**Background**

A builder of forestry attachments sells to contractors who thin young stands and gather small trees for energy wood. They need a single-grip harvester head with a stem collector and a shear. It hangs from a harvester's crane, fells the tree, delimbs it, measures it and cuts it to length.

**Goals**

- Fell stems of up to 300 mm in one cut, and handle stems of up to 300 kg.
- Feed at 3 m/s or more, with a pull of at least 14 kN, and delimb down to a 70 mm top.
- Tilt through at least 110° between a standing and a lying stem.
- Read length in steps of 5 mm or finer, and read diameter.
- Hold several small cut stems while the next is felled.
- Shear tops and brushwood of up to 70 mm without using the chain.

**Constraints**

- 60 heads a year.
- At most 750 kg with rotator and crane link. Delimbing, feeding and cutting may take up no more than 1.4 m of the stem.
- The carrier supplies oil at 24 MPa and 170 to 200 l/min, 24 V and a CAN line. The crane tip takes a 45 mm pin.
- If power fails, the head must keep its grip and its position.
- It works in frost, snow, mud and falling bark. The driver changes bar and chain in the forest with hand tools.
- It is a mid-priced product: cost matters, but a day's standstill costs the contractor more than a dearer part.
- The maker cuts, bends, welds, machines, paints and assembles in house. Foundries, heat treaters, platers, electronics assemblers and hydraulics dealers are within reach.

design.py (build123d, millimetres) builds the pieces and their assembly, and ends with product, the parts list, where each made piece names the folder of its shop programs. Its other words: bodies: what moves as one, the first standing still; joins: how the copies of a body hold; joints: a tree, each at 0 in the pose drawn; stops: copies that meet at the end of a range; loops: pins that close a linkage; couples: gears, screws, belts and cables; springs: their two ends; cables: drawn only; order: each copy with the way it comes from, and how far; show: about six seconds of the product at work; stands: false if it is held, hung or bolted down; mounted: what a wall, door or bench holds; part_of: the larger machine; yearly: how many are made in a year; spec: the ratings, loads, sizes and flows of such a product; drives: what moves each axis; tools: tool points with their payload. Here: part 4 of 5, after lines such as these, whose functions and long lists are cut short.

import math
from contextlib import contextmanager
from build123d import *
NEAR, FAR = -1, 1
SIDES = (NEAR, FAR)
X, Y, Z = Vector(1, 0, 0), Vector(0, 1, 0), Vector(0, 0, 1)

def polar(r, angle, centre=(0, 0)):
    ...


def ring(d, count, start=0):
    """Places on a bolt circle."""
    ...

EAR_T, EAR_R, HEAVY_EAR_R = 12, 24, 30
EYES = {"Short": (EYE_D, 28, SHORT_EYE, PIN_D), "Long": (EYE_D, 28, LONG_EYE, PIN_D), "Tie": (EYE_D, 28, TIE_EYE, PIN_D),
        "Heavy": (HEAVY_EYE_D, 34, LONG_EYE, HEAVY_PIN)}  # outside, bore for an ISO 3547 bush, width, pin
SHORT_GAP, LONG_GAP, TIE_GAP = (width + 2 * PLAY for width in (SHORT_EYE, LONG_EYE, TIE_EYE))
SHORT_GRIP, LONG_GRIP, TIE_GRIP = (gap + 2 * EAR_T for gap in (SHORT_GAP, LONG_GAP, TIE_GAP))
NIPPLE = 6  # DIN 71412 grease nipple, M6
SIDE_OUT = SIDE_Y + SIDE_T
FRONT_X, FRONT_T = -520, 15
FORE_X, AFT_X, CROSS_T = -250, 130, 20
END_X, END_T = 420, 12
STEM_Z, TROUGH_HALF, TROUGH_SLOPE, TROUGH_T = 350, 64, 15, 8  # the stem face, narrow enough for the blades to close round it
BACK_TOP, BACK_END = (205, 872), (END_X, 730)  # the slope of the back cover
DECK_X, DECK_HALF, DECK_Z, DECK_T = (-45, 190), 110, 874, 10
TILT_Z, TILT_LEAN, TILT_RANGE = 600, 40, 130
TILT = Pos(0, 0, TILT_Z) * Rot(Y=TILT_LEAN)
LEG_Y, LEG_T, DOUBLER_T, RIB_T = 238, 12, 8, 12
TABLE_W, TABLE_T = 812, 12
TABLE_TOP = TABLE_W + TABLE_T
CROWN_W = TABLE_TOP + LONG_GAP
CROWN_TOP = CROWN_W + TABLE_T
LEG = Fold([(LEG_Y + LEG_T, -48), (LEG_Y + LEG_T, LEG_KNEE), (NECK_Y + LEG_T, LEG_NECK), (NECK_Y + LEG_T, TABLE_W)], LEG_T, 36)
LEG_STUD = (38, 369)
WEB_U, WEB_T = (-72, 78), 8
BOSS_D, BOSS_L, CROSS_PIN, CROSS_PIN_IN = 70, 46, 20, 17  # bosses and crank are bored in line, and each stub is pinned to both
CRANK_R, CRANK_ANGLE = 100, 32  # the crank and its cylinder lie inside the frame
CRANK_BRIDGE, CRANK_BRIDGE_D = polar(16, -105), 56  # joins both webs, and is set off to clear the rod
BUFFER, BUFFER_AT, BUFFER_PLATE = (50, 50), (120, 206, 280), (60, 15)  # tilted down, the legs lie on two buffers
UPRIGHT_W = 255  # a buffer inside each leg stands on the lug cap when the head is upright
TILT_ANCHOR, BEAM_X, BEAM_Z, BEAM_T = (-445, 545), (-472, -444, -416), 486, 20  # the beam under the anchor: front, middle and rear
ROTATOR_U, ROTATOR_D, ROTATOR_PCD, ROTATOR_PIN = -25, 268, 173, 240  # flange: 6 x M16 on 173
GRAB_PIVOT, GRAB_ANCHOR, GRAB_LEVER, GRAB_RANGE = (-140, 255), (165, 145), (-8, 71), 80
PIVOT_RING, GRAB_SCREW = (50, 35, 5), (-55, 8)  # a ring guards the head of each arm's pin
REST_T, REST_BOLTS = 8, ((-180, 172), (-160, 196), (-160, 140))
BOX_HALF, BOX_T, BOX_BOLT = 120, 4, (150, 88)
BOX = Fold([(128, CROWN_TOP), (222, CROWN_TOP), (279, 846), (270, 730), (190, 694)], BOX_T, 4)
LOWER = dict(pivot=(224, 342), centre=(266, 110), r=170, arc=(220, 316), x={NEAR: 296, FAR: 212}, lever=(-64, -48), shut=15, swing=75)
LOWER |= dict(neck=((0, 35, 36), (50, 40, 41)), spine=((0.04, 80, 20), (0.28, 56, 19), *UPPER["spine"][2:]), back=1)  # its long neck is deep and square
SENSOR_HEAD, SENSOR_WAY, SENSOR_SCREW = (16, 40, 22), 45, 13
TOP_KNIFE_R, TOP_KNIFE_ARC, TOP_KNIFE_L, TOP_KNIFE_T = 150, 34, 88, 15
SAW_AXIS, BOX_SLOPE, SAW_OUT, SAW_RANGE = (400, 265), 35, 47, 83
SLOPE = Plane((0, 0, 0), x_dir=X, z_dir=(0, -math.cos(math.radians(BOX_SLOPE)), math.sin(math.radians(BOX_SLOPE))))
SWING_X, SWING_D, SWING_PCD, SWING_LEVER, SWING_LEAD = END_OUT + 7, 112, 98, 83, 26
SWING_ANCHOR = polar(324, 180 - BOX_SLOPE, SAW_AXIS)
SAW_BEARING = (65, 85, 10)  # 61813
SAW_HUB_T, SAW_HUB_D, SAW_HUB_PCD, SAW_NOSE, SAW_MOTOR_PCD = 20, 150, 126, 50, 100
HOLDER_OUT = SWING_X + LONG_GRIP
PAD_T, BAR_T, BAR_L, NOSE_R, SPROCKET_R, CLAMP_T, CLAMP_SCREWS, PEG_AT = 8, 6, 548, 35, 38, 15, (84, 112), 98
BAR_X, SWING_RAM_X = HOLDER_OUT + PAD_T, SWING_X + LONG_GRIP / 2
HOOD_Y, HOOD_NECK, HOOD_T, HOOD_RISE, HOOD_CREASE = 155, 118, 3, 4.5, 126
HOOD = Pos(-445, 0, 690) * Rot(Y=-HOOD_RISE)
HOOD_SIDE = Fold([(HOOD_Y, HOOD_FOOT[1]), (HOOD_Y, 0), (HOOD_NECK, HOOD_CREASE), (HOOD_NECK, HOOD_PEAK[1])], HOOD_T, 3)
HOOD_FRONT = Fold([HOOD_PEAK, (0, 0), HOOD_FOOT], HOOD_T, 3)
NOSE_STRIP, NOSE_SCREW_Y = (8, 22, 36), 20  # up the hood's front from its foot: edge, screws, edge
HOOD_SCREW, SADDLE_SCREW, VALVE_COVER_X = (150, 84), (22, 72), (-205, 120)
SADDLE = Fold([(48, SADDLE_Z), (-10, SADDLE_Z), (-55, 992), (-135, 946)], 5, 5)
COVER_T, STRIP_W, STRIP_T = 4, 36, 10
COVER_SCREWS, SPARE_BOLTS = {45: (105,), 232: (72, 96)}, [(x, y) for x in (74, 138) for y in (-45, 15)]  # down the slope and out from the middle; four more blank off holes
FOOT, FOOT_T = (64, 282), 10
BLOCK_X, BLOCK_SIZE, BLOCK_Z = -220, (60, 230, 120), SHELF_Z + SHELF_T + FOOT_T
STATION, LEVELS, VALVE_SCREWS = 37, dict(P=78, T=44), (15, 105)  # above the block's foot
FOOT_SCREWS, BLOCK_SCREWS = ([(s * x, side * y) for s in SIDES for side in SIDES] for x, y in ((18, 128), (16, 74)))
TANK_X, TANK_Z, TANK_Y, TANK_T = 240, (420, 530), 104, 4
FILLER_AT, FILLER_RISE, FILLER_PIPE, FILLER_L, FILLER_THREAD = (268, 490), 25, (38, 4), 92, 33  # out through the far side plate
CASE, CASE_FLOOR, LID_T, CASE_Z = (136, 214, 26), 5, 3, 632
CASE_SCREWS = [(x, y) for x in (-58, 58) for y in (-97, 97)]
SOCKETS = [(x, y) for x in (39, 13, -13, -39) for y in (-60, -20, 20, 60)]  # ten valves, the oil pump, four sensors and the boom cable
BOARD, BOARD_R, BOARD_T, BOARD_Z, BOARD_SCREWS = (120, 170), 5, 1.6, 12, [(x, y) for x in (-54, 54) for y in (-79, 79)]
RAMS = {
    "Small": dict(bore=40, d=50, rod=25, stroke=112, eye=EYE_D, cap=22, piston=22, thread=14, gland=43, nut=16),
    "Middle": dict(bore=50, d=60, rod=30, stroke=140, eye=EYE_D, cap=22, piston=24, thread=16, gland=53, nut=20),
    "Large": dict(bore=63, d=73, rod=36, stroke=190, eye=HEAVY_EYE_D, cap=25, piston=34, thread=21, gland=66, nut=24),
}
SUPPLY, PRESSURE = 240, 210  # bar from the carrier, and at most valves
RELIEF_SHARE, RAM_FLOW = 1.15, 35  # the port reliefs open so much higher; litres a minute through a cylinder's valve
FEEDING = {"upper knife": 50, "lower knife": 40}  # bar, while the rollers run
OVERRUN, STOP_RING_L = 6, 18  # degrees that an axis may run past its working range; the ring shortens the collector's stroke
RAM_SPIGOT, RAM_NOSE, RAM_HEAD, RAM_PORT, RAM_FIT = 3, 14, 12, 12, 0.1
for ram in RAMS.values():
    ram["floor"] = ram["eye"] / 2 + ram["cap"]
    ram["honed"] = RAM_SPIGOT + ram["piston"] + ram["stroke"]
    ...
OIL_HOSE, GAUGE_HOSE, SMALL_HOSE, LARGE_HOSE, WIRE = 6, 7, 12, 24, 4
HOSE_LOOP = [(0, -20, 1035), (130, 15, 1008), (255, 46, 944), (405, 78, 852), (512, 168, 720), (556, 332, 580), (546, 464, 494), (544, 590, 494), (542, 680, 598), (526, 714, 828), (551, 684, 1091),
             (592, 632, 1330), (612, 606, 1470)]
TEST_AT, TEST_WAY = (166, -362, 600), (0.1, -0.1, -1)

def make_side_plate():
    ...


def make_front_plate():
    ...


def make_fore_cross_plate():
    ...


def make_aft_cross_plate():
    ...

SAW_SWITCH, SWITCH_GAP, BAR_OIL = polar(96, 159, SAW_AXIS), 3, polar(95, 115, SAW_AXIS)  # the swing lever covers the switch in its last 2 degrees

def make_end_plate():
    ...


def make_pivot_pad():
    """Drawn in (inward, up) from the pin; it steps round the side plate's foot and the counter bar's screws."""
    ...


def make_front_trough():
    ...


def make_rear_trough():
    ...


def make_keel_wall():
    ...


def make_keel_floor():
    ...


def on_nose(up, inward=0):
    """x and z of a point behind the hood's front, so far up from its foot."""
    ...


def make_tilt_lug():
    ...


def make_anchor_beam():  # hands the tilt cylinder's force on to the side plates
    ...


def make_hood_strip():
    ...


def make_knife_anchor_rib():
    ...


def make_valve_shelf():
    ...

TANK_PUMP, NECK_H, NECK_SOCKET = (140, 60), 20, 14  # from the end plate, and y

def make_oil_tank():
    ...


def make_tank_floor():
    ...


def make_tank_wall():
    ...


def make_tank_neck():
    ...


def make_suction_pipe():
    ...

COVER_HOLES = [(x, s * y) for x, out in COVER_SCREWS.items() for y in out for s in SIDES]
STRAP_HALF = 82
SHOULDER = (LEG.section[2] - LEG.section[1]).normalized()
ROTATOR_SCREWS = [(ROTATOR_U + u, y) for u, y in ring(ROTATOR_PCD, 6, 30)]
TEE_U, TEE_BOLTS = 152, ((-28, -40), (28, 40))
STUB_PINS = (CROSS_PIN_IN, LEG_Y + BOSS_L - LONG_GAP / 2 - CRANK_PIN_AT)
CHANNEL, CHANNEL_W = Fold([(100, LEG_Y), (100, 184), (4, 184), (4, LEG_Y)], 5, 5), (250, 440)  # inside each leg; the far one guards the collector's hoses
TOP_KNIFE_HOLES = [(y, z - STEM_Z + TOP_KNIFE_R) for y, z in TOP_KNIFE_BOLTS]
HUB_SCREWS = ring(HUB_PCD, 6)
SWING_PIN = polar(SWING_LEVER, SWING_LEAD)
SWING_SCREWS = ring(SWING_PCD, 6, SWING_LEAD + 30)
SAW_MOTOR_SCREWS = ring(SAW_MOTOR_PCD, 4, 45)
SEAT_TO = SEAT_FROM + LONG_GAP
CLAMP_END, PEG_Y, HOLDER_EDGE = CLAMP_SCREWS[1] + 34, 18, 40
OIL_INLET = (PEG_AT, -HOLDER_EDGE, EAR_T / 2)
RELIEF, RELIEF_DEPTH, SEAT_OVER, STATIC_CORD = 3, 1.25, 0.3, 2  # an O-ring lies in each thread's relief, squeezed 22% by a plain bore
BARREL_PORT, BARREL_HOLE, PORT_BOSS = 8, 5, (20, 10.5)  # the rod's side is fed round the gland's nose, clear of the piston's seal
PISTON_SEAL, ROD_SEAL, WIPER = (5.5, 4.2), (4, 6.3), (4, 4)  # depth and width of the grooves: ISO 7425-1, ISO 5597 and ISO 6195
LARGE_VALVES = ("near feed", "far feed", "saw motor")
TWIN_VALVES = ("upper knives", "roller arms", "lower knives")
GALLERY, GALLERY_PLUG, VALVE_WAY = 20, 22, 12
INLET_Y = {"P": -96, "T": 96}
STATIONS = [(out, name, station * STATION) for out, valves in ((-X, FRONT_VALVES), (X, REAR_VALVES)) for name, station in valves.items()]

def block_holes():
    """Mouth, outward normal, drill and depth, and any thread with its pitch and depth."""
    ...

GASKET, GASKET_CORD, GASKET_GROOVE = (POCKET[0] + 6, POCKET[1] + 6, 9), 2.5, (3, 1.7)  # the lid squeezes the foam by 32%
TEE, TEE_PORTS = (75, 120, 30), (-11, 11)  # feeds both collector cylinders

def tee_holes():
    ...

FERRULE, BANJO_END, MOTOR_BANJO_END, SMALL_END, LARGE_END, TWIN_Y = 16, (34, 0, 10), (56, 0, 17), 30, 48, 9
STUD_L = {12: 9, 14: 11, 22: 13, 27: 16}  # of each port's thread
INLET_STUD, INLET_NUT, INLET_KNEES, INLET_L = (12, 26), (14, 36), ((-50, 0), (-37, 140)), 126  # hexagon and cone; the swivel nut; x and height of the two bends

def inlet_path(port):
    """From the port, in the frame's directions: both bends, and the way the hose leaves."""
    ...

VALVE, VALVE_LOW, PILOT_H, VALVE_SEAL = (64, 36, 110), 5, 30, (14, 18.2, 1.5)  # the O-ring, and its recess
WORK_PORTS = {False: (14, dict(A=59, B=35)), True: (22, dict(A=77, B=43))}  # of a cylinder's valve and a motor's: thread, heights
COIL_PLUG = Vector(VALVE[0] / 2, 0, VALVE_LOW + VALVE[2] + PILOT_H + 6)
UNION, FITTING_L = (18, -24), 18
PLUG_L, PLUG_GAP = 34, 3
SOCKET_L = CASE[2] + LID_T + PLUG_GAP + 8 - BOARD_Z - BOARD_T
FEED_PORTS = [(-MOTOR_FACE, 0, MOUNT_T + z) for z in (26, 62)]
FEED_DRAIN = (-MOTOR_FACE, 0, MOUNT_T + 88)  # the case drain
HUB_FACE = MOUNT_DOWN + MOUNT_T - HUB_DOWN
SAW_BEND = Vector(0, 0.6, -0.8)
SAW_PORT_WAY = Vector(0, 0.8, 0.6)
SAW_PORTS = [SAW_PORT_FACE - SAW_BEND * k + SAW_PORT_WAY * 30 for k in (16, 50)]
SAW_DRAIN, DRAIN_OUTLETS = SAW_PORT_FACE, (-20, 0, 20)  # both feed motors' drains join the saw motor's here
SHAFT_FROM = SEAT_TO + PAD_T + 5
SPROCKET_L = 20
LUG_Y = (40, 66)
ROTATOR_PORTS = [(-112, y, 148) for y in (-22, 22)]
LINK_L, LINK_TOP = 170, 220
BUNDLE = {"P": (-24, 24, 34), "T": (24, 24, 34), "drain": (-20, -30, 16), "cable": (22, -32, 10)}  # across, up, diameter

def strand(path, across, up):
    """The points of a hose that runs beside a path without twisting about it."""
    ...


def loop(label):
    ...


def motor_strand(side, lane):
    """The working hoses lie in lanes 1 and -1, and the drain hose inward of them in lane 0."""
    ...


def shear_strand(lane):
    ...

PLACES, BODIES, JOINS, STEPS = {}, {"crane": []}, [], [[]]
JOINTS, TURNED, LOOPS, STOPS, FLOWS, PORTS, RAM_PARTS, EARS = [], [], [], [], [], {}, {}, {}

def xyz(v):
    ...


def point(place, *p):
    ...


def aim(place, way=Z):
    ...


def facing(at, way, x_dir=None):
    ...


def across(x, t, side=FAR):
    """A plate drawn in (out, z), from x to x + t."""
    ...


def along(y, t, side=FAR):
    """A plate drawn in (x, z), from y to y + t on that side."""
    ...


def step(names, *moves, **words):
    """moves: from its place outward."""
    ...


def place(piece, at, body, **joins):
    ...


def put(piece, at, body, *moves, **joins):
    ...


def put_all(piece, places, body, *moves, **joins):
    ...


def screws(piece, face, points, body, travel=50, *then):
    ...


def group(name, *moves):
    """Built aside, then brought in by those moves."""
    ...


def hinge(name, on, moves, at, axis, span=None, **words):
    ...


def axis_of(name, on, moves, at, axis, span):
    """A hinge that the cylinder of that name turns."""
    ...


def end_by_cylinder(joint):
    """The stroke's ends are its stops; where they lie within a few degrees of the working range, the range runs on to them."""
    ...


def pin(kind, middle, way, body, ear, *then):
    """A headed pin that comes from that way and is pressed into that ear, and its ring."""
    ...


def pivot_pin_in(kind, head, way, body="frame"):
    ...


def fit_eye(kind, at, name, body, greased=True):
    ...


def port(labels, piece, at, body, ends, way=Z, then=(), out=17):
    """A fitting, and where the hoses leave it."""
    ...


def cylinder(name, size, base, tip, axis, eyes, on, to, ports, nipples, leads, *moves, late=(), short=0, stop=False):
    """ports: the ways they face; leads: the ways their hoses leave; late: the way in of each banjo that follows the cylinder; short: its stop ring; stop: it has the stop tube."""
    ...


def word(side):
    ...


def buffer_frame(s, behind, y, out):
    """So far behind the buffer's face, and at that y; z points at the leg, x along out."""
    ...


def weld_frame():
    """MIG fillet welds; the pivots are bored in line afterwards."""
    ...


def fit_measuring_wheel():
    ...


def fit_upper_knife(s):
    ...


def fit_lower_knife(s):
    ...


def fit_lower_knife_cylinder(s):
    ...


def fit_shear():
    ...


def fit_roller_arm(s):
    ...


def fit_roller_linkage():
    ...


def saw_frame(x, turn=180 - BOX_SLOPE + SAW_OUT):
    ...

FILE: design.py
def fit_saw():
    swing, spin, down = "saw bar", "saw sprocket", SLOPE.y_dir * -400
    hub_at, ring_at, bar_at = saw_frame(END_X - SAW_HUB_T, 0), saw_frame(SWING_X + EAR_T), saw_frame(BAR_X)
    base, tip, inner = (SWING_RAM_X, *SWING_ANCHOR), point(saw_frame(SWING_RAM_X), *SWING_PIN), []
    with group("saw swing", down):
        housing = put("Swing ring", ring_at, swing)
        for z, way in ((0, -X), (LONG_GAP - SAW_BEARING[2], X)):
            inner.append(place("Swing bearing inner ring", ring_at * Pos(Z=z), "frame"))
            step([place("Swing bearing outer ring", ring_at * Pos(Z=z), swing, press=housing), inner[-1]], way * 20)
        put("Swing lever", saw_frame(SWING_X), swing, X * -20)
        screws("Sunk screw M8x25", saw_frame(SWING_X) * Rot(X=180), [(x, -y) for x, y in SWING_SCREWS], swing, 30)
        holder = put("Bar holder", saw_frame(HOLDER_OUT - EAR_T), swing, X * 20)
        screws("Sunk screw M8x25", saw_frame(HOLDER_OUT), SWING_SCREWS, swing, 30)
        port(["bar oil"], "Oil fitting", saw_frame(HOLDER_OUT - EAR_T) * facing(OIL_INLET, -Y, X), swing, [(0, 0, FITTING_L)])
        cylinder("saw swing", "Small", base, tip, X, ("Short", "Long"), "frame", swing, SLOPE.y_dir, SLOPE.y_dir * -1, (-X, -X), (Vector(base) - tip) * 0.5)
        pin("Long pin", tip, X, swing, holder)
        put("Bar pad", saw_frame(HOLDER_OUT), swing, X * 20)
        step([place("Saw bar", bar_at, swing), place("Nose sprocket", bar_at * Pos(BAR_L, 0, 2), "nose sprocket")], X * 20)
        with group("bar clamp", X * 20):
            clamp = put("Bar clamp", bar_at * Pos(Z=BAR_T), swing)
            put("Clamp peg", bar_at * Pos(PEG_AT, PEG_Y, 1), swing, X * 30, press=clamp)
        screws("Bolt M12x40", bar_at * Pos(Z=BAR_T + CLAMP_T), [(x, 0) for x in CLAMP_SCREWS], swing)
        put("Tension screw", bar_at * facing((CLAMP_SCREWS[1] + 6 + 35, 0, BAR_T + CLAMP_T / 2), X), swing, aim(bar_at, X) * 40)
        put("Saw chain", bar_at * Pos(Z=-1), swing, X * 40)
    hub = put("Saw hub", hub_at, "frame", X * -300, press=inner)
    screws("Screw M12x35", hub_at * Rot(X=180), ring(SAW_HUB_PCD, 4), "frame")
    put("Hub ring", hub_at * Pos(Z=SEAT_TO + 0.05), "frame", X * 30, Z * -400, snap=hub)
    pin("Short pin", base, -X, "frame", EARS["saw swing"], X * -330, Z * -300)
    shaft_at = hub_at * Pos(Z=SHAFT_FROM)
    put("Drive sprocket", shaft_at, spin, X * 17, Z * -400)
    with group("saw motor", X * -175, Z * 400):
        step([place("Saw motor", hub_at, "frame"), place("Saw motor shaft", shaft_at, spin)])
        for label, p in zip("AB", SAW_PORTS):
            port([f"saw motor {label}"], "Large adaptor", hub_at * facing(p, SAW_PORT_WAY), "frame", [(0, 0, LARGE_END)])
        port(["far drain", "saw motor drain", "near drain"], "Drain adaptor", hub_at * facing(SAW_DRAIN, SAW_BEND, X), "frame", [(x, 0, SMALL_END) for x in DRAIN_OUTLETS])
    screws("Screw M10x30", hub_at * Pos(Z=-14) * Rot(X=180), SAW_MOTOR_SCREWS, "frame")
    put("Chain catcher", shaft_at * Pos(Z=SPROCKET_L), spin, X * 1, Z * -400)
    put("Sunk screw M8x25", shaft_at * Pos(Z=SPROCKET_L + 6), spin, X * 27, down)
    switch = facing((SWING_X - SWITCH_GAP, *SAW_SWITCH), -X)
    with group("saw home switch", X * -20):
        put("Saw home switch", switch, "frame")
        put("Sensor nut", switch * Pos(Z=SWING_X - SWITCH_GAP - END_X), "frame", X * 30)
    PORTS["saw home"] = ("frame", point(switch, 0, 0, 64), -X)
    union = facing((END_X, *BAR_OIL), -X)
    put("Oil union", union, "frame", X * -40)
    PORTS["union in"], PORTS["union out"] = ("frame", point(union, 0, 0, UNION[0]), -X), ("frame", point(union, 0, 0, UNION[1]), X)
    axis_of("saw swing", "frame", swing, bar_at.position, X, [-SAW_OUT, SAW_RANGE - SAW_OUT])
    hinge("saw", "frame", spin, bar_at.position, X)
    hinge("saw nose", swing, "nose sprocket", point(bar_at, BAR_L, 0, 3), X)


def fit_collector_arm(s, crown):
    body = f"{word(s)} collector arm"
    middle = TILT * Pos(GRAB_PIVOT[0], s * GRAB_PIVOT[1], TABLE_TOP + LONG_GAP / 2) * Rot(X=90 - 90 * s)
    forward, up = aim(TILT, -X), aim(TILT)
    hub_at = middle * Rot(Z=60)
    with group(body, forward * 200):
        hub = put("Long eye", hub_at, body)
        finger = put("Collector finger", middle * Pos(Z=-SHORT_GRIP / 2), body, aim(middle) * -30, weld=hub)
        ear = put("Collector ear", middle * Pos(Z=SHORT_GAP / 2), body, aim(middle) * 30, weld=hub)
        fit_eye("Long", hub_at, hub, body)
        put("Screw M10x12", facing(point(middle, *GRAB_SCREW, s * SHORT_GRIP / 2), up), body, up * 20)
    pin("Long pin", middle.position, up, "tilt frame", crown)
    base, tip = point(TILT, GRAB_ANCHOR[0], s * GRAB_ANCHOR[1], TABLE_TOP + LONG_GAP / 2), point(middle, *GRAB_LEVER)
    cylinder(body, "Small", base, tip, up, ("Long", "Short"), "tilt frame", body, Y * -s, Y * s, (aim(TILT, X) * 0.4 - up, aim(TILT, X) - up * 0.5), Y * s * 200, short=STOP_RING_L)
    pin("Long pin", base, up, "tilt frame", crown)
    pin("Short pin", tip, up, body, ear if s == FAR else finger)
    axis_of(body, "tilt frame", body, middle.position, up * s, [-GRAB_RANGE, 0])


def fit_tilt_frame():
    t, up, bosses, seats = "tilt frame", aim(TILT), {}, []
    buffers = put_all("Tilt buffer", [buffer_frame(s, BUFFER[1], BUFFER_AT[1], s) for s in SIDES], "frame", aim(TILT, -X) * 20)
    with group(t, up * 900):
        table = put("Rotator table", TILT * Pos(Z=TABLE_W), t)
        webs = put_all("Tilt web", [TILT * across(u, WEB_T) for u in WEB_U], t, up * -50, weld=table)
        for s in SIDES:
            out = Y * s
            leg = put(f"{word(s).title()} leg", TILT * LEG.on(Plane((0, 0, 0), x_dir=out, z_dir=X * s)), t, out * 50, weld=[table, *webs])
            bosses[s] = hub = put("Leg boss", TILT * facing((0, s * LEG_Y, 0), out, X), t, out * 60, weld=leg)
            rib = put("Leg rib", TILT * across(-RIB_T / 2, RIB_T, s), t, out * 80, weld=[leg, hub])
            put("Leg doubler", TILT * along(LEG_Y + LEG_T, DOUBLER_T, s), t, out * 80, weld=[leg, rib])
            put("Screw M12x20", TILT * facing((LEG_STUD[0], s * (LEG_Y + LEG_T + DOUBLER_T), LEG_STUD[1]), out), t, out * 40)
            slope, corner = Vector(0, s * SHOULDER.X, SHOULDER.Y), LEG.section[2] - SHOULDER * 18
            normal = Vector(0, s * SHOULDER.Y, -SHOULDER.X)
            for hand in SIDES:
                z_dir = (X * hand).cross(slope)
                start = Vector(hand * (RIB_T / 2 + 8), s * corner.X, corner.Y) + normal * (6 * (z_dir.dot(normal) < 0))
                put("Shoulder patch", TILT * facing(start, z_dir, X * hand), t, aim(TILT, normal) * 60, weld=leg)
            duct = put("Hose channel", TILT * CHANNEL.on(Plane((0, 0, CHANNEL_W[s == NEAR]), x_dir=X, z_dir=Z * s)), t, Y * -s * 60, weld=leg)
            striker = put("Buffer striker", buffer_frame(s, 0, LEG_Y, -s), t, aim(TILT, X) * 30, weld=[leg, duct])
            seat = TILT * facing((CHANNEL.section[-1].X - CHANNEL.t, s * (LEG_Y - BUFFER_PLATE[0] / 2), UPRIGHT_W), -X, -Z)
            put("Buffer seat", seat * Pos(SIDE_OUT - BUFFER_AT[1]), t, aim(seat) * 30, weld=[leg, duct])
            seats.append(seat * Pos(Z=BUFFER_PLATE[1]))
        posts = [put("Crown post", TILT * Pos(10, s * 156, TABLE_TOP) * along(-EAR_T / 2, EAR_T), t, up * 30, weld=table) for s in SIDES]
        crown = put("Crown plate", TILT * Pos(Z=CROWN_W), t, up * 30, weld=posts)
        rest = TILT * Pos(Z=CROWN_TOP)
        put_all("Pivot ring", [rest * Pos(GRAB_PIVOT[0], s * GRAB_PIVOT[1]) for s in SIDES], t, up * 20, weld=crown)
        put_all("Tilt buffer", seats, t, aim(TILT, -X) * 20)
        put("Stem rest", rest, t, up * 30)
        bolts = [(u, s * y) for u, y in REST_BOLTS for s in SIDES]
        screws("Bolt M12x35", TILT * Pos(Z=CROWN_W) * Rot(X=180), bolts, t, 40)
        screws("Nut M12", rest * Pos(Z=REST_T), bolts, t, 20)
        tee = TILT * Pos(TEE_U, 0, TABLE_W - TEE[2])
        put("Collector tee", tee, t, up * -50)
        screws("Screw M8x40", tee * Rot(X=180), [(x, -y) for x, y in TEE_BOLTS], t)
        for at, out, *_ in tee_holes():
            label, lead = (f"tee {word(out.Y)}", -Z) if out.Y else ("tee", Vector(-1, 0.8, 0))
            port([f"{label} {'BA'[at[0] > 0]}"], "Banjo", tee * facing(at, out, lead), t, [BANJO_END], X)
        for s in SIDES:
            fit_collector_arm(s, crown)
        with group("valve box", up * 10, aim(TILT, X) * 200):
            wrap = put("Box wrap", TILT * BOX.on(Plane.XZ.offset(0).rotated((0, 0, 0))), t)
            for s in SIDES:
                put("Box side", TILT * along(BOX_HALF, BOX_T, s), t, Y * s * 30, weld=wrap)
        screws("Bolt M12x16", rest * Pos(Z=BOX_T), [(BOX_BOLT[0], s * BOX_BOLT[1]) for s in SIDES], t)
        fit_rotator()
    for s in SIDES:
        stub = TILT * facing((0, s * (LEG_Y + BOSS_L), 0), Y * s, X)
        shaft = put("Tilt stub", stub, t, Y * s * 260)
        for z, hub, travel in zip(STUB_PINS, (bosses[s], EARS[f"{word(s)} crank"]), (80, 400)):
            put("Stub pin", stub * facing((-BOSS_D / 2, 0, -z), X), t, aim(TILT, -X) * travel, press=[shaft, hub])
    axis_of("tilt", t, "frame", (0, 0, TILT_Z), Y, [0, TILT_RANGE])
    ram = RAM_PARTS["tilt"]  # the buffers stop it 6 mm before the piston meets the gland; past upright, the legs' buffers brake it before the piston meets the cap
    ram["ends"] = {next(iter(ram["ends"])): 0, (buffers[1], striker): ram["out"]}


def fit_tilt_cylinder():
    t, crank = "tilt frame", facing((0, 0, TILT_Z), -Y, X) * Rot(Z=CRANK_ANGLE)
    with group("crank", X * -130, Z * 160, X * -320, Z * 300):
        bridge = put("Crank bridge", crank * Pos(*CRANK_BRIDGE, -LONG_GAP / 2), t)
        for s in SIDES:
            web = put("Crank web", crank * Pos(Z=LONG_GAP / 2 if s == NEAR else -LONG_GRIP / 2), t, Y * s * 30, weld=bridge)
            EARS[f"{word(s)} crank web"], EARS[f"{word(s)} crank"] = web, put("Crank hub", TILT * facing((0, s * LONG_GAP / 2, 0), Y * s, X), t, Y * s * 30, weld=[web, bridge])
    base, tip = Vector(TILT_ANCHOR[0], 0, TILT_ANCHOR[1]), point(crank, CRANK_R, 0)
    cylinder("tilt", "Large", base, tip, Y, ("Heavy", "Heavy"), "frame", t, (-Y, Vector(0, *polar(1, 240))), Z, (Z + X, X), Z * 25, (base - tip) * 1.2,
             late={"A": [Y * -20, Z * 300], "B": [Y * -60, Z * 300]})
    pin("Heavy pin", base, -Y, "frame", EARS["tilt"])
    pin("Heavy pin", tip, -Y, t, EARS["near crank web"], Y * -150)


def fit_rotator():
    at, up = TILT * Pos(ROTATOR_U, 0, TABLE_TOP), aim(TILT)
    step([place("Rotator housing", at, "crane"), place("Rotator shaft", at, "tilt frame")], up * 150)
    screws("Screw M16x35", TILT * Pos(Z=TABLE_W) * Rot(X=180), ROTATOR_SCREWS, "tilt frame")
    for label, p in zip("AB", ROTATOR_PORTS):
        port([f"rotator {label}"], "Small adaptor", at * facing(p, -X, Z), "crane", [(0, 0, SMALL_END)])
    put("Crane link", Pos(LINK_PIN), "crane", up * 150)
    put("Link brake", facing(LINK_PIN - Y * LUG_Y[1], -Y), "crane", Y * -180)
    put("Link nut", facing(LINK_PIN + Y * LUG_Y[1], Y), "crane", Y * 40)
    hinge("rotator", "crane", "tilt frame", at.position, up, [-150, 150])


def valve_kind(name):
    return "Motor valve" if name in LARGE_VALVES else "Knife valve" if name.endswith("knives") else "Tilt valve" if name == "tilt" else "Solenoid valve"


def fit_valve(out, name, seat):
    f, motor = "frame", name in LARGE_VALVES
    with group(f"{name} valve", out * 30):
        put(valve_kind(name), seat, f)
        put_all("Valve seal", [seat * facing((VALVE_SEAL[2] / 2, 0, z), X) for z in LEVELS.values()], f, out * -10)
    put_all("Screw M10x80", [seat * facing((VALVE[0], 0, z), X) for z in VALVE_SCREWS], f, out * 90)
    PORTS[f"{name} coil"] = (f, point(seat, COIL_PLUG) + X * 14, X)
    for label, z in WORK_PORTS[motor][1].items():
        mouth, twins = seat * facing((VALVE[0], 0, z), X, Y * out.X), [(s * TWIN_Y, 0, SMALL_END) for s in SIDES]
        if (name, label) == ("shear", "A"):
            port(["test port", "shear valve A"], "Twin adaptor", mouth, f, twins)
        elif name in TWIN_VALVES:
            port([f"{word(s)} {name} valve {label}" for s in SIDES], "Twin adaptor", mouth, f, twins)
        else:
            port([f"{name} valve {label}"], "Large adaptor" if motor else "Small adaptor", mouth, f, [(0, 0, LARGE_END if motor else SMALL_END)])


def fit_valves():
    f, at, half = "frame", Pos(BLOCK_X, 0, BLOCK_Z), BLOCK_SIZE[0] / 2
    with group("valve block", Z * 300):
        put("Valve block", at, f)
        put("Valve foot", at * Pos(Z=-FOOT_T), f, Z * -20)
        screws("Sunk screw M10x30", at * Pos(Z=-FOOT_T) * Rot(X=180), BLOCK_SCREWS, f, 35)
        for mouth, out, d, *_ in block_holes():
            if d == GALLERY:
                put("Gallery plug", at * facing(mouth, out), f, out * 16)
        inlets = {label: at * Pos(-half, y, LEVELS[label]) for label, y in INLET_Y.items()}
        put_all("Inlet stud", [inlet * Rot(Y=-90) for inlet in inlets.values()], f, X * -20)
        for (label, inlet), piece in zip(inlets.items(), ("Inlet elbow", "Return elbow")):
            _, knee, way = inlet_path(label)
            put(piece, inlet, f, X * -20)
            PORTS[label] = (f, inlet.position + knee + way * INLET_L, way)
            last = point(at, half - 3, math.copysign(2.5 * STATION, -INLET_Y[label]), LEVELS[label])  # at the valve that lies farthest from the inlet
            FLOWS.append({"of": "hydraulic oil", "bar": SUPPLY, "in": xyz(PORTS[label][1] - way * 3), "out": xyz(last), "bore": 10})
        for out, name, y in STATIONS:
            fit_valve(out, name, at * facing((out.X * half, y, 0), Z, out))
    screws("Screw M10x20", at, FOOT_SCREWS, f, 250)
    put("Filler plug", FILLER * Pos(Z=FILLER_L), f, aim(FILLER) * 20)
    pump = PUMP_SEAT * Pos(Z=NECK_H)
    put("Chain oil pump", pump, f, Z * 20, X * 25, Z * 300)
    PORTS["oil pump"], PORTS["oil pump coil"] = (f, point(pump, 0, 0, 62), Z), (f, point(pump, -28, 0, 30), -X)


def fit_module():
    f, at = "frame", facing((END_X, 0, CASE_Z), -X, Z)
    top = at * Pos(Z=BOARD_Z + BOARD_T)
    with group("control module", X * -110, Z * 300):
        put("Module case", at, f)
        with group("board", X * -30):
            board = put("Control board", at * Pos(Z=BOARD_Z), f)
            put_all("M12 socket", [top * Pos(*p) for p in SOCKETS[:-1]], f, X * -10, solder=board)
            put("Supply socket", top * Pos(*SOCKETS[-1]), f, X * -10, solder=board)
        screws("Screw M3x8", top, BOARD_SCREWS, f, 30)
        put("Lid gasket", at * Pos(Z=CASE[2] - GASKET_GROOVE[1]), f, X * -30)
        put("Module lid", at * Pos(Z=CASE[2]), f, X * -20)
        screws("Socket nut", at * Pos(Z=CASE[2] + LID_T), SOCKETS, f, 15)
    screws("Screw M6x40", at * Pos(Z=CASE[2] + LID_T), CASE_SCREWS, f, 115, Z * 400)
    plugs = at * Pos(Z=CASE[2] + LID_T + PLUG_GAP)
    screws("M12 plug", plugs, SOCKETS[:-1], f, 90, Z * 400)
    screws("Supply plug", plugs, SOCKETS[-1:], f, 90, Z * 400)
    for k, p in enumerate(SOCKETS):
        PORTS[f"X{k + 1}"] = (f, point(plugs, *p, PLUG_L), -X)


def fit_covers():
    f, deck = "frame", Pos(Z=DECK_Z + DECK_T)
    put("Top knife", facing((FRONT_X, 0, STEM_Z - TOP_KNIFE_R), -X, -Y), f, X * -50)
    screws("Screw M14x30", facing((FRONT_X - TOP_KNIFE_T, 0, STEM_Z - TOP_KNIFE_R), -X, -Y), TOP_KNIFE_HOLES, f, 100)
    with group("back cover", aim(COVER) * 20, X * 450):
        put("Back cover", COVER, f)
        screws("Bolt M8x16", COVER * Pos(Z=COVER_T), SPARE_BOLTS, f, 20)
        screws("Nut M8", COVER * Rot(X=180), [(x, -y) for x, y in SPARE_BOLTS], f, 15)
    screws("Bolt M10x16", COVER * Pos(Z=COVER_T), COVER_HOLES, f, 20)
    with group("hood", Z * 450):
        nose = put("Hood front", HOOD * HOOD_FRONT.on(Plane.XZ), f)
        for s in SIDES:
            wall = put(f"{word(s).title()} hood side", HOOD * HOOD_SIDE.on(Plane((0, 0, 0), x_dir=Y * s, z_dir=X * s)), f, Y * s * 30, weld=nose)
            put("Hood tab", deck * Pos(HOOD_SCREW[0], s * HOOD_SCREW[1]) * Rot(Z=90 - 90 * s), f, Y * -s * 30, weld=wall)
    screws("Bolt M10x16", deck * Pos(Z=HOOD_T), [(HOOD_SCREW[0], s * HOOD_SCREW[1]) for s in SIDES], f, 20)
    screws("Bolt M10x16", NOSE, [(0, s * NOSE_SCREW_Y) for s in SIDES], f, 20)
    put("Valve cover", deck, f, Z * 25, Y * -300)
    put("Hose saddle", SADDLE.on(Plane.XZ), f, Z * 20, Y * -300)
    screws("Bolt M10x20", deck * Pos(Z=HOOD_T + SADDLE.t), [(SADDLE_SCREW[0], s * SADDLE_SCREW[1]) for s in SIDES], f, 20)
    put("Hose strap", STRAP, f, aim(STRAP) * 50)
    screws("Screw M8x20", STRAP * Pos(Z=4), [(s * STRAP_HALF, 0) for s in SIDES], f, 30)
    screws("Nut M8", STRAP * Pos(Z=-SADDLE.t) * Rot(X=180), [(s * STRAP_HALF, 0) for s in SIDES], f, 15)


def fit_hose_guards():
    # The hoses end at the boom in couplings
    put("Boom coupling", BOOM, "crane", Z * 50)
    put("Rotator coupling", ROTATOR_FEED, "crane", Z * 50)
    for label, (x, y, _) in BUNDLE.items():
        PORTS[f"boom {label}"] = ("crane", point(BOOM, x, y, 0), -Z)
    for label, (_, y, _) in zip("AB", ROTATOR_PORTS):
        PORTS[f"boom {label}"] = ("crane", point(ROTATOR_FEED, 0, y, 0), -Z)
    for name, on, at, axis in (("Lying hose guard", "frame", loop("P")[0], Z), ("Hanging hose guard", "crane", loop("P")[-1], Z), ("Shear hose guard", "frame", shear_strand(1)[0], Z),
                               *((f"{word(s).title()} motor hose guard", "frame", motor_strand(s, 1)[0], X) for s in SIDES)):
        step([place(name, Pos(), name.lower())], in_place="wound")
        hinge(name.lower(), on, name.lower(), at, axis, slack=True)
    put("Test coupling", facing(TEST_AT, TEST_WAY), "test coupling", Y * -200)
    hinge("test coupling", "frame", "test coupling", TEST_AT, Y, slack=True)
    PORTS["test coupling"] = ("test coupling", Vector(TEST_AT), -Vector(TEST_WAY).normalized())


COVER = facing((BACK_TOP[0], 0, BACK_TOP[1]), (BACK_TOP[1] - BACK_END[1], 0, BACK_END[0] - BACK_TOP[0]), (BACK_END[0] - BACK_TOP[0], 0, BACK_END[1] - BACK_TOP[1]))
NOSE = Plane.XZ.location * facing(on_nose(NOSE_STRIP[1]), Vector(on_nose(0)) - on_nose(0, 1), Vector(on_nose(1)) - on_nose(0))
PLATFORM = (SADDLE.section[2] - SADDLE.section[3]).normalized()
STRAP = Plane.XZ.location * facing(SADDLE.section[3] + PLATFORM * 36, Z.cross(PLATFORM), Z)
PUMP_SEAT = Pos(END_X - TANK_PUMP[0], TANK_PUMP[1], TANK_Z[1])
FILLER = facing((FILLER_AT[0], TANK_Y + TANK_T, FILLER_AT[1]), (0, *polar(1, FILLER_RISE)), (0, *polar(1, FILLER_RISE + 90)))
LINK_PIN = point(TILT, ROTATOR_U, 0, TABLE_TOP + ROTATOR_PIN)
BOOM = facing((*HOSE_LOOP[-1][:2], LINK_PIN.Z + LINK_TOP - 84), Z, Z.cross(strand(HOSE_LOOP, 1, 0)[-1] - HOSE_LOOP[-1]).cross(Z))
ROTATOR_FEED = Pos(LINK_PIN.X - 200, 0, LINK_PIN.Z + LINK_TOP - 54)

weld_frame()
fit_measuring_wheel()
for side in SIDES:
    fit_upper_knife(side)
    fit_lower_knife(side)
pivot_pin_in("Far knife pin", (AFT_X, *LOWER["pivot"]), -X)
fit_saw()
fit_shear()
fit_tilt_cylinder()
for side in SIDES:
    fit_roller_arm(side)
fit_roller_linkage()
for side in SIDES:
    fit_lower_knife_cylinder(side)
fit_module()
fit_tilt_frame()
fit_valves()
fit_covers()
fit_hose_guards()
for joint in TURNED:
    end_by_cylinder(joint)


# ---------------------------------------------------------------- hoses and wires
def channel(u):
    return [point(TILT, u, LEG_Y - 22, w) for w in (240, 450)]


def run(start, end, d, *stretches):
    """From port to port, through the points of each stretch: (body, point, point, ...)."""
    (first, a, out), (last, b, back) = PORTS[start], PORTS[end]
    way = [(first, a), *((body, Vector(p)) for body, *points in stretches for p in points), (last, b)]
    turns = [(q - p).normalized() * (r - q).length + (r - q).normalized() * (q - p).length for (_, p), (_, q), (_, r) in zip(way, way[1:], way[2:])]
    CABLES.append({"d": d, "finish": "black rubber", "through": [[body, xyz(p), xyz(t.normalized())] for (body, p), t in zip(way, [out, *turns, -back])]})


CABLES = []
run("P", "boom P", BUNDLE["P"][2], ("frame", (-148, -84, 1021), (-132, -86, 1033), (-10, -53, 1060)), ("lying hose guard", *loop("P")[:7]), ("hanging hose guard", *loop("P")[7:]))
run("T", "boom T", BUNDLE["T"][2], ("frame", (-184, 60, 973), (-150, 33, 1005), (-104, 6, 1033)), ("lying hose guard", *loop("T")[:7]), ("hanging hose guard", *loop("T")[7:]))
run("saw motor drain", "boom drain", BUNDLE["drain"][2], ("frame", (174, 346, 425), (157, 219, 636), (103, 189, 715), (61, 168, 813), (-22, 137, 952)),
    ("lying hose guard", *loop("drain")[:7]), ("hanging hose guard", *loop("drain")[7:]))
run("X16", "boom cable", BUNDLE["cable"][2], ("frame", (249, 50, 659), (110, 34, 798), (-76, 45, 856), (-212, 44, 881), (-248, 74, 1013), (-65, 20, 1039)),
    ("lying hose guard", *loop("cable")[:7]), ("hanging hose guard", *loop("cable")[7:]))
run("boom A", "rotator A", SMALL_HOSE)
run("near feed valve A", "near feed A", LARGE_HOSE, ("frame", (7, -60, 787), (32, -43, 789), (127, -10, 753), (218, -96, 698), (261, -232, 685), (292, -270, 679)),
    ("near motor hose guard", *motor_strand(NEAR, 1)))
run("near upper knives valve A", "near upper knife A", SMALL_HOSE, ("frame", (-387, -56, 736), (-394, -41, 698), (-380, -23, 665), (-341, 48, 584), (-329, 54, 551)))
run("near lower knives valve A", "near lower knife A", SMALL_HOSE, ("frame", (26, -58, 755), (74, -50, 729), (157, -87, 672), (191, -90, 613), (290, -144, 561), (281, -198, 554)))
run("near roller arms valve A", "near roller arm A", SMALL_HOSE,
    ("frame", (-375, 8, 749), (-388, 4, 731), (-388, -7, 698), (-377, -16, 681), (-304, -64, 670), (-180, -127, 666), (-36, -97, 664)))
run("tee near A", "near collector arm A", SMALL_HOSE, ("tilt frame", (585, -75, 1037), (543, -107, 1028), (532, -138, 1064), (538, -144, 1081)))
run("far feed valve A", "far feed A", LARGE_HOSE, ("frame", (82, 15, 788), (131, 10, 784), (214, 67, 745), (237, 166, 693)), ("far motor hose guard", *motor_strand(FAR, 1)))
run("far upper knives valve A", "far upper knife A", SMALL_HOSE, ("frame", (-393, -42, 737), (-391, -52, 621)))
run("far lower knives valve A", "far lower knife A", SMALL_HOSE, ("frame", (-15, 26, 774), (29, 46, 738), (109, 58, 707), (167, 106, 646), (291, 135, 598), (305, 159, 580), (289, 198, 559)))
run("far roller arms valve A", "far roller arm A", SMALL_HOSE, ("frame", (-385, 41, 744), (-387, 82, 675), (-265, 93, 653), (-114, 102, 673)))
run("tee far A", "far collector arm A", SMALL_HOSE, ("tilt frame", (585, 75, 1037), (543, 107, 1028), (532, 138, 1064), (538, 144, 1081)))
run("tilt valve A", "tilt A", SMALL_HOSE, ("frame", (-387, -9, 745), (-406, -13, 688), (-389, -23, 655), (-377, -29, 640), (-366, -40, 610)))
run("saw swing valve A", "saw swing A", SMALL_HOSE, ("frame", (35, 23, 757), (67, 29, 741), (99, 53, 727), (257, 123, 585), (269, 139, 582), (361, 204, 474)))
run("saw motor valve A", "saw motor A", LARGE_HOSE, ("frame", (16, 21, 798), (35, 11, 803), (130, 6, 821), (172, 30, 810), (224, 180, 709), (256, 240, 672), (345, 308, 546)))
run("shear valve A", "shear A", SMALL_HOSE, ("frame", (-24, -48, 776), (100, -51, 737), shear_strand(1)[0]), ("shear hose guard", *shear_strand(1)[1:]), ("frame", (308, -278, 635)))
run("collector valve A", "tee A", SMALL_HOSE,
    ("frame", (-397, 74, 723), (-389, 94, 688), (-350, 107, 659), (-265, 103, 626), (-157, 128, 528), (-114, 165, 521), (-82, 194, 552), (-55, 202, 605)),
    ("tilt frame", *channel(64), (484, 95, 1045)))
run("boom B", "rotator B", SMALL_HOSE)
run("near feed valve B", "near feed B", LARGE_HOSE,
    ("frame", (-7, -69, 737), (41, -35, 739), (56, -23, 734), (129, -10, 694), (206, -72, 620), (287, -176, 612), (310, -222, 621), (323, -333, 602)),
    ("near motor hose guard", *motor_strand(NEAR, -1)))
run("near upper knives valve B", "near upper knife B", SMALL_HOSE, ("frame", (-404, -99, 692), (-366, -144, 624), (-285, -79, 538)))
run("near lower knives valve B", "near lower knife B", SMALL_HOSE, ("frame", (-21, -66, 719), (97, -62, 672), (199, -122, 627), (259, -154, 589)))
run("near roller arms valve B", "near roller arm B", SMALL_HOSE, ("frame", (-383, 13, 724), (-402, 8, 671), (-391, -2, 648), (-296, -69, 646), (-242, -95, 657), (-31, -62, 686)))
run("tee near B", "near collector arm B", SMALL_HOSE,
    ("tilt frame", (581, -65, 1053), (608, -54, 1014), (651, -48, 1011), (698, -54, 1085), (683, -72, 1125), (636, -108, 1170), (594, -170, 1189)))
run("far feed valve B", "far feed B", LARGE_HOSE, ("frame", (20, 56, 760), (48, 40, 763), (116, 27, 751), (175, 65, 720), (189, 88, 709), (221, 234, 687), (282, 294, 665)),
    ("far motor hose guard", *motor_strand(FAR, -1)))
run("far upper knives valve B", "far upper knife B", SMALL_HOSE, ("frame", (-392, -66, 714), (-380, -103, 639), (-341, -89, 619), (-290, 30, 649), (-379, 91, 543), (-380, 71, 516)))
run("far lower knives valve B", "far lower knife B", SMALL_HOSE, ("frame", (40, -8, 729), (158, 72, 642), (265, 154, 578), (296, 211, 506)))
run("far roller arms valve B", "far roller arm B", SMALL_HOSE, ("frame", (-388, 32, 710), (-393, 43, 677), (-378, 55, 651), (-281, 87, 637), (-96, 108, 635), (-2, 68, 685)))
run("tee far B", "far collector arm B", SMALL_HOSE, ("tilt frame", (581, 65, 1053), (608, 54, 1014), (651, 48, 1011), (698, 54, 1085), (683, 72, 1125), (636, 108, 1170), (594, 170, 1189)))
run("tilt valve B", "tilt B", SMALL_HOSE, ("frame", (-399, -22, 724), (-413, -14, 636), (-298, -43, 617), (-218, -48, 653), (-109, -95, 694), (-53, -60, 576)))
run("saw swing valve B", "saw swing B", SMALL_HOSE,
    ("frame", (-36, 3, 752), (79, -4, 757), (127, 2, 714), (139, 23, 696), (155, 54, 689), (195, 83, 692), (294, 112, 643), (296, 117, 514), (385, 147, 389), (385, 214, 390), (378, 232, 384), (375, 259, 359), (411, 284, 329), (429, 290, 329)))
run("saw motor valve B", "saw motor B", LARGE_HOSE, ("frame", (58, 9, 737), (213, 73, 678)))
run("shear valve B", "shear B", SMALL_HOSE, ("frame", (3, -30, 759), (166, -73, 742), shear_strand(-1)[0]), ("shear hose guard", *shear_strand(-1)[1:]))
run("collector valve B", "tee B", SMALL_HOSE, ("frame", (-397, 48, 704), (-404, 54, 678), (-300, 133, 604), (-148, 130, 540), (-84, 171, 521), (-28, 224, 646)),
    ("tilt frame", *channel(40), (541, 116, 1095), (550, 107, 1109)))
run("test port", "test coupling", GAUGE_HOSE, ("frame", (38, -68, 741), (99, -52, 704), (220, -172, 699), (241, -261, 683)))
run("oil pump", "union in", OIL_HOSE, ("frame", (329, 100, 649), (377, 168, 385), (376, 196, 381), (355, 321, 363)))
run("union out", "bar oil", OIL_HOSE, ("frame", (503, 383, 392)))  # its loop gives the length for the bar's whole swing
run("X1", "near feed coil", WIRE, ("frame", (246, -62, 707), (53, -45, 797)))
run("X2", "shear coil", WIRE, ("frame", (263, -11, 708)))
run("X3", "saw motor coil", WIRE, ("frame", (244, 19, 711)))
run("X4", "far feed coil", WIRE, ("frame", (47, 48, 813)))
run("X5", "upper knives coil", WIRE, ("frame", (108, -24, 798), (-105, -73, 845)))
run("X6", "lower knives coil", WIRE, ("frame", (122, -12, 739)))
run("X7", "saw swing coil", WIRE, ("frame", (242, 28, 717)))
run("X8", "collector coil", WIRE, ("frame", (187, 56, 741), (-37, 57, 843), (-143, 67, 856)))
run("X9", "tilt coil", WIRE, ("frame", (267, -58, 685), (62, -45, 799), (-100, -41, 843)))
run("X10", "roller arms coil", WIRE, ("frame", (99, -21, 747), (-139, -5, 850)))
run("X11", "length encoder", WIRE, ("frame", (320, 15, 618)))
run("X12", "oil pump coil", WIRE, ("frame", (248, 37, 686)))
run("X13", "near diameter", WIRE, ("frame", (23, -55, 563), (-270, -51, 530)))
run("X14", "far diameter", WIRE, ("frame", (21, -19, 555), (-274, 18, 523)))
run("X15", "saw home", WIRE, ("frame", (331, 102, 554), (359, 148, 392), (329, 247, 371)))
run("near drain", "near feed drain", SMALL_HOSE,
    ("frame", (216, 390, 392), (222, 353, 429), (251, 316, 466), (342, 243, 527), (365, 172, 579), (325, 64, 586), (325, -3, 583), (341, -71, 583), (358, -145, 594), (350, -244, 609), (344, -285, 599)),
    ("near motor hose guard", *motor_strand(NEAR, 0)))
run("far drain", "far feed drain", SMALL_HOSE, ("frame", (221, 348, 406), (240, 298, 452), (267, 233, 496), (309, 204, 566), (341, 275, 606)), ("far motor hose guard", *motor_strand(FAR, 0)))


# ---------------------------------------------------------------- materials and finishes
SILVER, BLACK, YELLOW, GREY = "#b6b8bc paint", "#232427 paint", "#f2ab12 paint", "#76716e paint"
PLATE, WEAR, ALLOY, BAR = "structural steel S355", "wear steel 450 HB", "alloy steel 42CrMo4", "steel C45"

MADE = {
    (PLATE, SILVER): """Keel floor, Keel wall, Fore cross plate, Aft cross plate, Front trough, Rear trough, Front plate, End plate, Tilt lug, Knife anchor rib, Valve shelf,
        Tank floor, Tank wall, Tank neck, Side plate, Yoke plate, Deck, Cover strip, Tilt bearing tube, Shear lug, Shear guard, Shear bridge, Swing bracket, Swing ear,
        Saw motor guard, Back cover, Rotator table, Tilt web, Near leg, Far leg, Leg boss, Leg rib, Leg doubler, Shoulder patch, Crown post, Crown plate, Collector finger,
        Collector ear, Box side, Crank hub, Crank web, Spring bridge, Counter pad, Lug cap, Valve cover, Anchor beam, Hood strip, Frame stay, Shear stay, Crank bridge,
        Pivot pad, Buffer seat, Buffer striker, Far side plate, Filler pipe, Valve foot, Rear cover strip, Pivot ring""",
    (PLATE, GREY): "Saw box strut, Saw box wall, Saw box rim, Saw box shell, Saw box deck",
    (PLATE, BLACK): """Knife lug, Guard strip, Bar clamp, Short eye, Long eye, Near fork cheek, Far fork cheek, Spring seat, Spring peg, Roller arm tube, Arm cheek, Arm lever, Tie ear, Tie rod, Tie eye, Heavy eye,
        Motor plate, Roller guard, Hose shield, Roller drum, Roller disc, Swing ring, Swing lever, Bar holder, Small cap, Small barrel, Middle cap, Middle barrel, Large cap""",
    ("cold-drawn steel E355+SR", BLACK): "Large barrel",
    (PLATE, YELLOW): """Upper knife tube, Upper knife ear, Near knife tube, Far knife tube, Lower knife ear, Shear cheek, Shear boss, Shear back, Shear ear, Shear hub,
        Shear bar, Shear collar, Stem rest""",
    (PLATE, "steel"): "Shear stop tube",
    (PLATE, "zinc steel"): "Pin cap, Axle cap, Wheel spacer, Bar pad, Chain catcher, Collector tee",
    ("mild steel S235", SILVER): "Oil tank, Suction pipe, Hose channel, Box wrap, Hose saddle",
    ("mild steel S235", BLACK): "Hood front, Near hood side, Far hood side, Hood tab",
    ("bolt steel 23MnB4", BLACK): "Roller stud",
    (ALLOY, YELLOW): "Upper knife, Lower knife, Top knife",
    (ALLOY, "steel"): "Short pin, Long pin, Heavy pin, Shear pin, Tie pin, Upper knife pin, Roller arm pin, Near knife pin, Far knife pin, Tilt stub, Wheel axle, Saw hub",
    (WEAR, "blackened steel"): "Shear blade, Counter bar, Measuring wheel",
    (BAR, "chrome"): "Small rod, Middle rod, Large rod",
    ("cast iron", BLACK): "Small gland, Middle gland, Large gland",
    ("cast iron", "cast iron"): "Small piston, Middle piston, Large piston",
    ("phosphor bronze", "bronze"): "Knife bush, Arm bush, Tilt bush, Shear bush",
    ("spring steel", "blackened steel"): "Wheel spring",
    ("ductile iron", "blackened steel"): "Valve block",
    ("aluminium 6061-T6", "aluminium"): "Module case, Module lid, Stop ring",
    ("FR4", "green plastic"): "Control board",
}
pieces = {name: {"folder": name.lower().replace(" ", "_"), "material": material, "finish": finish}
          for (material, finish), names in MADE.items() for name in map(str.strip, names.split(","))}


def thread(d, pitch, start, end, male=False):
    return {"male": male, "d": d, "pitch": pitch, "from": xyz(start), "to": xyz(end)}


def stud(d, pitch, length=None):
    return [thread(d, pitch, (0, 0, 0), (0, 0, -(length or STUD_L[d])), male=True)]


def bought(name, what, grams, finish="zinc steel", material="steel", **words):
    pieces[name] = {"bought": what, "grams": grams, "finish": finish, "material": material, **words}


for size, ram in RAMS.items():
    pieces[f"{size} barrel"]["threads"] = [thread(ram["gland"], 1.5, Z * (ram["barrel"] - RELIEF), Z * (ram["barrel"] - ram["thread"] + RELIEF))]
    pieces[f"{size} gland"]["threads"] = [thread(ram["gland"], 1.5, Z * RAM_NOSE, Z * (RAM_NOSE + ram["thread"] - RELIEF), male=True)]
    pieces[f"{size} rod"]["threads"] = [thread(ram["nut"], 1.5, Z * (1 - ram["piston"]), Z * -RELIEF, male=True)]
    pieces[f"{size} piston"]["threads"] = [thread(ram["nut"], 1.5, Z * 0, Z * (ram["piston"] - RELIEF))]
    pieces[f"{size} gland seal"] = {"bought": f"ORING {ram['gland'] - 2 * RELIEF_DEPTH:g}x{STATIC_CORD}"}
    pieces[f"{size} spigot seal"] = {"bought": f"ORING {ram['nut'] - 2 * RELIEF_DEPTH:g}x{STATIC_CORD}"}
    bought(f"{size} rod seal", f"polyurethane U-cup ISO 5597 {ram['rod']}x{ram['rod'] + 2 * ROD_SEAL[0]}x5.7, 400 bar", 3, "#2a6fb5 plastic", "TPU")
    bought(f"{size} wiper", f"polyurethane wiper ISO 6195 {ram['rod']}x{ram['rod'] + 2 * WIPER[0]}x4/7", 2, "black rubber", "TPU")
    bought(f"{size} piston seal", f"polyurethane piston seal with NBR energiser ISO 7425-1 {ram['bore']}x{ram['bore'] - 2 * PISTON_SEAL[0]:g}x4.2, 400 bar", 4, "#2a6fb5 plastic", "TPU")
    bought(f"{size} port boss", f"weld-on oil port M12x1.5, saddled for {ram['d']} mm tube", 18, BLACK, PLATE, threads=[thread(RAM_PORT, 1.5, Z * 0, Z * -PORT_BOSS[1])])
for kind, standard in (("Screw", "ISO4762"), ("Bolt", "ISO4017"), ("Sunk screw", "ISO10642"), ("Nut", "ISO7040")):
    pieces |= {name: {"bought": name.replace(kind, standard)} for name in PLACES if name.startswith(f"{kind} M")}
pieces |= {"Cap screw": {"bought": "ISO10642 M12x30"}, "Clamp peg": {"bought": "ISO2338 8x20"}, "Tension screw": {"bought": "ISO4026 M8x35"},
           "Sensor nut": {"bought": "ISO4035 M12x1"}}
bought("Pin ring", "circlip DIN 471 25x1.2", 2, "blackened steel", "spring steel", flexible=True)
bought("Heavy pin ring", "circlip DIN 471 30x1.5", 3, "blackened steel", "spring steel", flexible=True)
bought("Hub ring", "two-turn spiral circlip without lugs, 65x2.5", 18, "blackened steel", "spring steel", flexible=True)
for kind, (_, outside, width, inside) in EYES.items():
    bought(f"{kind} eye bush", f"wrapped bronze bush ISO 3547 {inside}x{outside}x{width}", round(0.0069 * (outside ** 2 - inside ** 2) * width), "bronze", "bronze")
bought("Stub pin", "heavy coiled spring pin ISO 8748 20x70", 125, "blackened steel", "spring steel")
bought("Tilt buffer", "polyurethane buffer 50x50, 90 Shore A, with M10 stud", 145, "black rubber", "TPU", threads=stud(10, 1.5, 14))
bought("Grease nipple", "grease nipple DIN 71412 A M6", 3, threads=stud(NIPPLE, 1, 5))
for half, share in (("inner", 0.25), ("outer", 0.75)):
    bought(f"Wheel bearing {half} ring", "ball bearing 6204-2RS 20x47x14", 106 * share, "steel")
    bought(f"Sensor bearing {half} ring", "sensor bearing unit 6204, quadrature, 48 pulses, open collector, 5 to 24 V", 150 * share, "steel")
    bought(f"Swing bearing {half} ring", "ball bearing 61813-2RS 65x85x10", 130 * share, "steel")
bought("Banjo", "banjo hose end DN6, M12x1.5, 350 bar", 75, threads=stud(RAM_PORT, 1.5))
bought("Motor banjo", "banjo hose end DN16, M22x1.5, 280 bar", 320, threads=stud(22, 1.5))
bought("Small adaptor", "straight hose end DN6 on a swivel stud ISO 9974 M14x1.5, 350 bar", 55, threads=stud(14, 1.5))
bought("Twin adaptor", "twin hose end DN6 on a swivel stud ISO 9974 M14x1.5, 350 bar", 120, threads=stud(14, 1.5))
bought("Large adaptor", "straight hose end DN16 on a swivel stud ISO 9974 M22x1.5, 280 bar", 170, threads=stud(22, 1.5))
bought("Drain adaptor", "straight hose end DN10 with two branches DN6, on a swivel stud ISO 9974 M14x1.5", 190, threads=stud(14, 1.5))
bought("Inlet stud", "stud adaptor ISO 9974 M27x2 to 24 degree cone M30x2, 400 bar", 130, threads=[*stud(27, 2), thread(30, 2, Z * INLET_STUD[0], Z * INLET_STUD[1], male=True)])
for name, what in (("Inlet elbow", "elbow hose end DN19 with swivel nut M30x2, 280 bar"), ("Return elbow", "long elbow hose end DN19 with swivel nut M30x2, 280 bar")):
    bought(name, what, 850, threads=[thread(30, 2, X * -INLET_NUT[0], X * -INLET_STUD[1])])
bought("Gallery plug", "socket plug ISO 9974-4 M22x1.5 with face seal, 400 bar", 45, threads=stud(GALLERY_PLUG, 1.5, 12))
bought("Filler plug", "filler plug M33x2 with dipstick and a vent that only lets air in", 90, threads=stud(FILLER_THREAD, 2, 12))
for name, what in (("Solenoid valve", "40 l/min, with pressure limiters and leak-free load checks"),
                   ("Knife valve", f"40 l/min, with leak-free load checks; the coil's current sets and relieves the pressure, down to {min(FEEDING.values())} bar"),
                   ("Tilt valve", "40 l/min, with pressure limiters and counterbalance valves; a third coil lets it float"), ("Motor valve", "100 l/min, with pressure limiters and make-up checks")):
    size, heights = WORK_PORTS[name == "Motor valve"]
    bought(name, f"flange-on pilot-operated proportional 4/3 valve section, 280 bar, port reliefs, two coils 24 V 0.5 A, {what}", 2000, "blackened steel", "ductile iron",
           threads=[thread(size, 1.5, (VALVE[0], 0, z), (VALVE[0] - STUD_L[size] - 3, 0, z)) for z in heights.values()])
pieces["Valve seal"] = {"bought": f"ORING {VALVE_SEAL[0]}x{STATIC_CORD}"}
bought("Chain oil pump", "self-priming solenoid chain oil pump M16x1.5, 24 V 0.5 A", 320, threads=stud(16, 1.5, 14))
bought("Oil union", "bulkhead union M12x1.5 for 6 mm tube", 28, "brass", "brass", threads=stud(12, 1.5, END_T))
bought("Oil fitting", "straight fitting M6 for 6 mm tube", 9, "brass", "brass", threads=stud(6, 1, 6))
bought("Diameter sensor", "potted read head of a magnetic absolute angle sensor, 0.1 degree, 24 V, 4 to 20 mA", 60, "black plastic", "aluminium",
       threads=[thread(6, 1, (0, s * SENSOR_SCREW, 0), (0, s * SENSOR_SCREW, 14)) for s in SIDES])
bought("Sensor ring", "sealed magnet ring 60x80x10 of an absolute angle sensor", 150, "steel", "stainless steel 304")
bought("Saw home switch", "inductive switch M12, 4 mm, 24 V", 40, "nickel", threads=[thread(12, 1, Z * 0, Z * 50, male=True)])
for kind, what in (("M12", "A-coded, 4 A"), ("Supply", "L-coded, 16 A")):
    bought(f"{kind} socket", f"M12 board socket with panel seal, 5 poles, keyed, {what}", 12, "nickel", "brass", threads=[thread(12, 1, Z * (SOCKET_L - 8 - PLUG_GAP), Z * SOCKET_L, male=True)])
    bought(f"{kind} plug", f"M12 cable plug, 5 poles, keyed, {what}", 15, "black plastic", "PA6", threads=[thread(12, 1, Z * 0, Z * 8)])
bought("Socket nut", "panel nut M12x1", 2, "nickel", "brass", threads=[thread(12, 1, Z * 0, Z * 2.8)])
bought("Lid gasket", "closed-cell foam cord 2.5 mm, 605 mm long", 1, "black rubber", "foam")
FEED_MOTOR, SAW_MOTOR, ROTATOR = "hydraulic wheel motor 350 cm3, 210 bar, 1100 Nm", "bent-axis saw motor 10 cm3, 9000 rpm, 33 Nm", "rotator: hydraulic vane motor with slewing bearing, 10 t, 2000 Nm"
bought("Feed motor", FEED_MOTOR, 17500, BLACK, "cast iron", threads=[thread(22, 1.5, p, Vector(p) + X * 14) for p in FEED_PORTS] + [thread(RAM_PORT, 1.5, FEED_DRAIN, Vector(FEED_DRAIN) + X * 12)])
bought("Feed motor hub", FEED_MOTOR, 4500, "steel", threads=[thread(14, 2, (*p, HUB_FACE), (*p, HUB_FACE + 16)) for p in HUB_SCREWS])
bought("Saw motor", SAW_MOTOR, 6500, BLACK, "cast iron", threads=[thread(22, 1.5, p, p - SAW_PORT_WAY * 14) for p in SAW_PORTS] + [thread(14, 1.5, SAW_DRAIN, SAW_DRAIN - SAW_BEND * 12)])
bought("Saw motor shaft", SAW_MOTOR, 500, "steel", threads=[thread(8, 1.25, Z * (SPROCKET_L - 0.5), Z * (SPROCKET_L - 20.5))])
bought("Drive sprocket", "saw sprocket 0.404 inch, 11 teeth, keyed 20 mm bore", 420, "steel")
bought("Saw bar", "harvester guide bar 0.404 inch, 54 cm, with nose sprocket", 1750, "#4b4846 paint")
bought("Nose sprocket", pieces["Saw bar"]["bought"], 55, "steel")
bought("Saw chain", "harvester saw chain 0.404 inch", 520, "blackened steel")
bought("Rotator housing", ROTATOR, 31000, BLACK, "ductile iron", threads=[thread(14, 1.5, p, Vector(p) + X * 12) for p in ROTATOR_PORTS])
bought("Rotator shaft", ROTATOR, 17000, BLACK, threads=[thread(16, 2, (u - ROTATOR_U, y, 0), (u - ROTATOR_U, y, 24)) for u, y in ROTATOR_SCREWS])
bought("Crane link", "crane link with 45 mm pin and swing brake", 9500, BLACK)
bought("Link brake", pieces["Crane link"]["bought"], 6900, BLACK, threads=[thread(45, 1.5, Z * -2 * LUG_Y[1], Z * (-2 * LUG_Y[1] - 24), male=True)])
bought("Link nut", "lock nut M45x1.5", 450, threads=[thread(45, 1.5, Z * 0, Z * 22)])
bought("Boom coupling", "multi-coupling: pressure, tank, drain and CAN cable", 3200)
bought("Rotator coupling", "twin quick coupling DN6", 450)
bought("Test coupling", "pressure test coupling with cap, DN6", 260)
bought("Hose strap", "hose saddle clamp 132 mm", 520, BLACK)
bought("Lying hose guard", "spiral hose guard 110 mm", 1000, "#323336 plastic", "TPU")
bought("Hanging hose guard", "spiral hose guard 110 mm, long", 1000, "#232427 plastic", "TPU")
bought("Near motor hose guard", "spiral hose guard 75 mm, left", 260, "#f5b325 plastic", "TPU")
bought("Far motor hose guard", "spiral hose guard 75 mm, right", 260, "#f5b325 plastic", "TPU")
bought("Shear hose guard", "spiral hose guard 40 mm", 170, "#232427 plastic", "TPU")


def drive(joint, by, rated, speed):
    """rated at the working pressure, peak where the port relief opens."""
    return {"joint": joint, "by": by, "rated": rated, "peak": round(rated * RELIEF_SHARE), "speed": speed}


def ram_drive(name):
    """The pull on the rod's side, which is the weaker way; a near and a far cylinder share one valve's oil."""
    ram, flow = RAM_PARTS[name], RAM_FLOW / (2 if name.startswith(("near", "far")) else 1)
    area = math.pi / 4 * ram["bore"] ** 2
    return drive(f"{name} stroke", [ram["tube"], ram["plunger"]], round((area - math.pi / 4 * ram["rod"] ** 2) * ram["bar"] / 10, -2), round(flow * 1e6 / 60 / area, -1))


def cycle(*strokes):
    """Each stroke sets some axes."""
    held = dict.fromkeys((joint["name"] for joint in TURNED if "range" in joint), 0)
    return [{"move": (held := held | move), "seconds": seconds} for move, seconds in strokes]


def grip(share):
    """Knives, rollers and collector, opened by that share of their ranges."""
    return {joint["name"]: round(joint["range"][1] + share * (joint["range"][0] - joint["range"][1]), 2) for joint in TURNED
            if "range" in joint and joint["name"].endswith(("knife", "arm"))}


def copies(name, piece):
    return [at * piece for at in PLACES[name]]


if __name__ == "__main__":
    assembly = Compound(children=[
        *copies("Keel floor", make_keel_floor()),  # Keel floor
        *copies("Keel wall", make_keel_wall()),  # Keel wall
        *copies("Fore cross plate", make_fore_cross_plate()),  # Fore cross plate
        *copies("Aft cross plate", make_aft_cross_plate()),  # Aft cross plate
        *copies("Front trough", make_front_trough()),  # Front trough
        *copies("Rear trough", make_rear_trough()),  # Rear trough
        *copies("Front plate", make_front_plate()),  # Front plate
        *copies("End plate", make_end_plate()),  # End plate
        *copies("Pivot pad", make_pivot_pad()),  # Pivot pad
        *copies("Tilt lug", make_tilt_lug()),  # Tilt lug
        *copies("Anchor beam", make_anchor_beam()),  # Anchor beam
        *copies("Hood strip", make_hood_strip()),  # Hood strip
        *copies("Knife anchor rib", make_knife_anchor_rib()),  # Knife anchor rib
        *copies("Valve shelf", make_valve_shelf()),  # Valve shelf
        *copies("Tank floor", make_tank_floor()),  # Tank floor
        *copies("Oil tank", make_oil_tank()),  # Oil tank
        *copies("Tank wall", make_tank_wall()),  # Tank wall
        *copies("Tank neck", make_tank_neck()),  # Tank neck
        *copies("Suction pipe", make_suction_pipe()),  # Suction pipe
        *copies("Side plate", make_side_plate()),  # Side plate
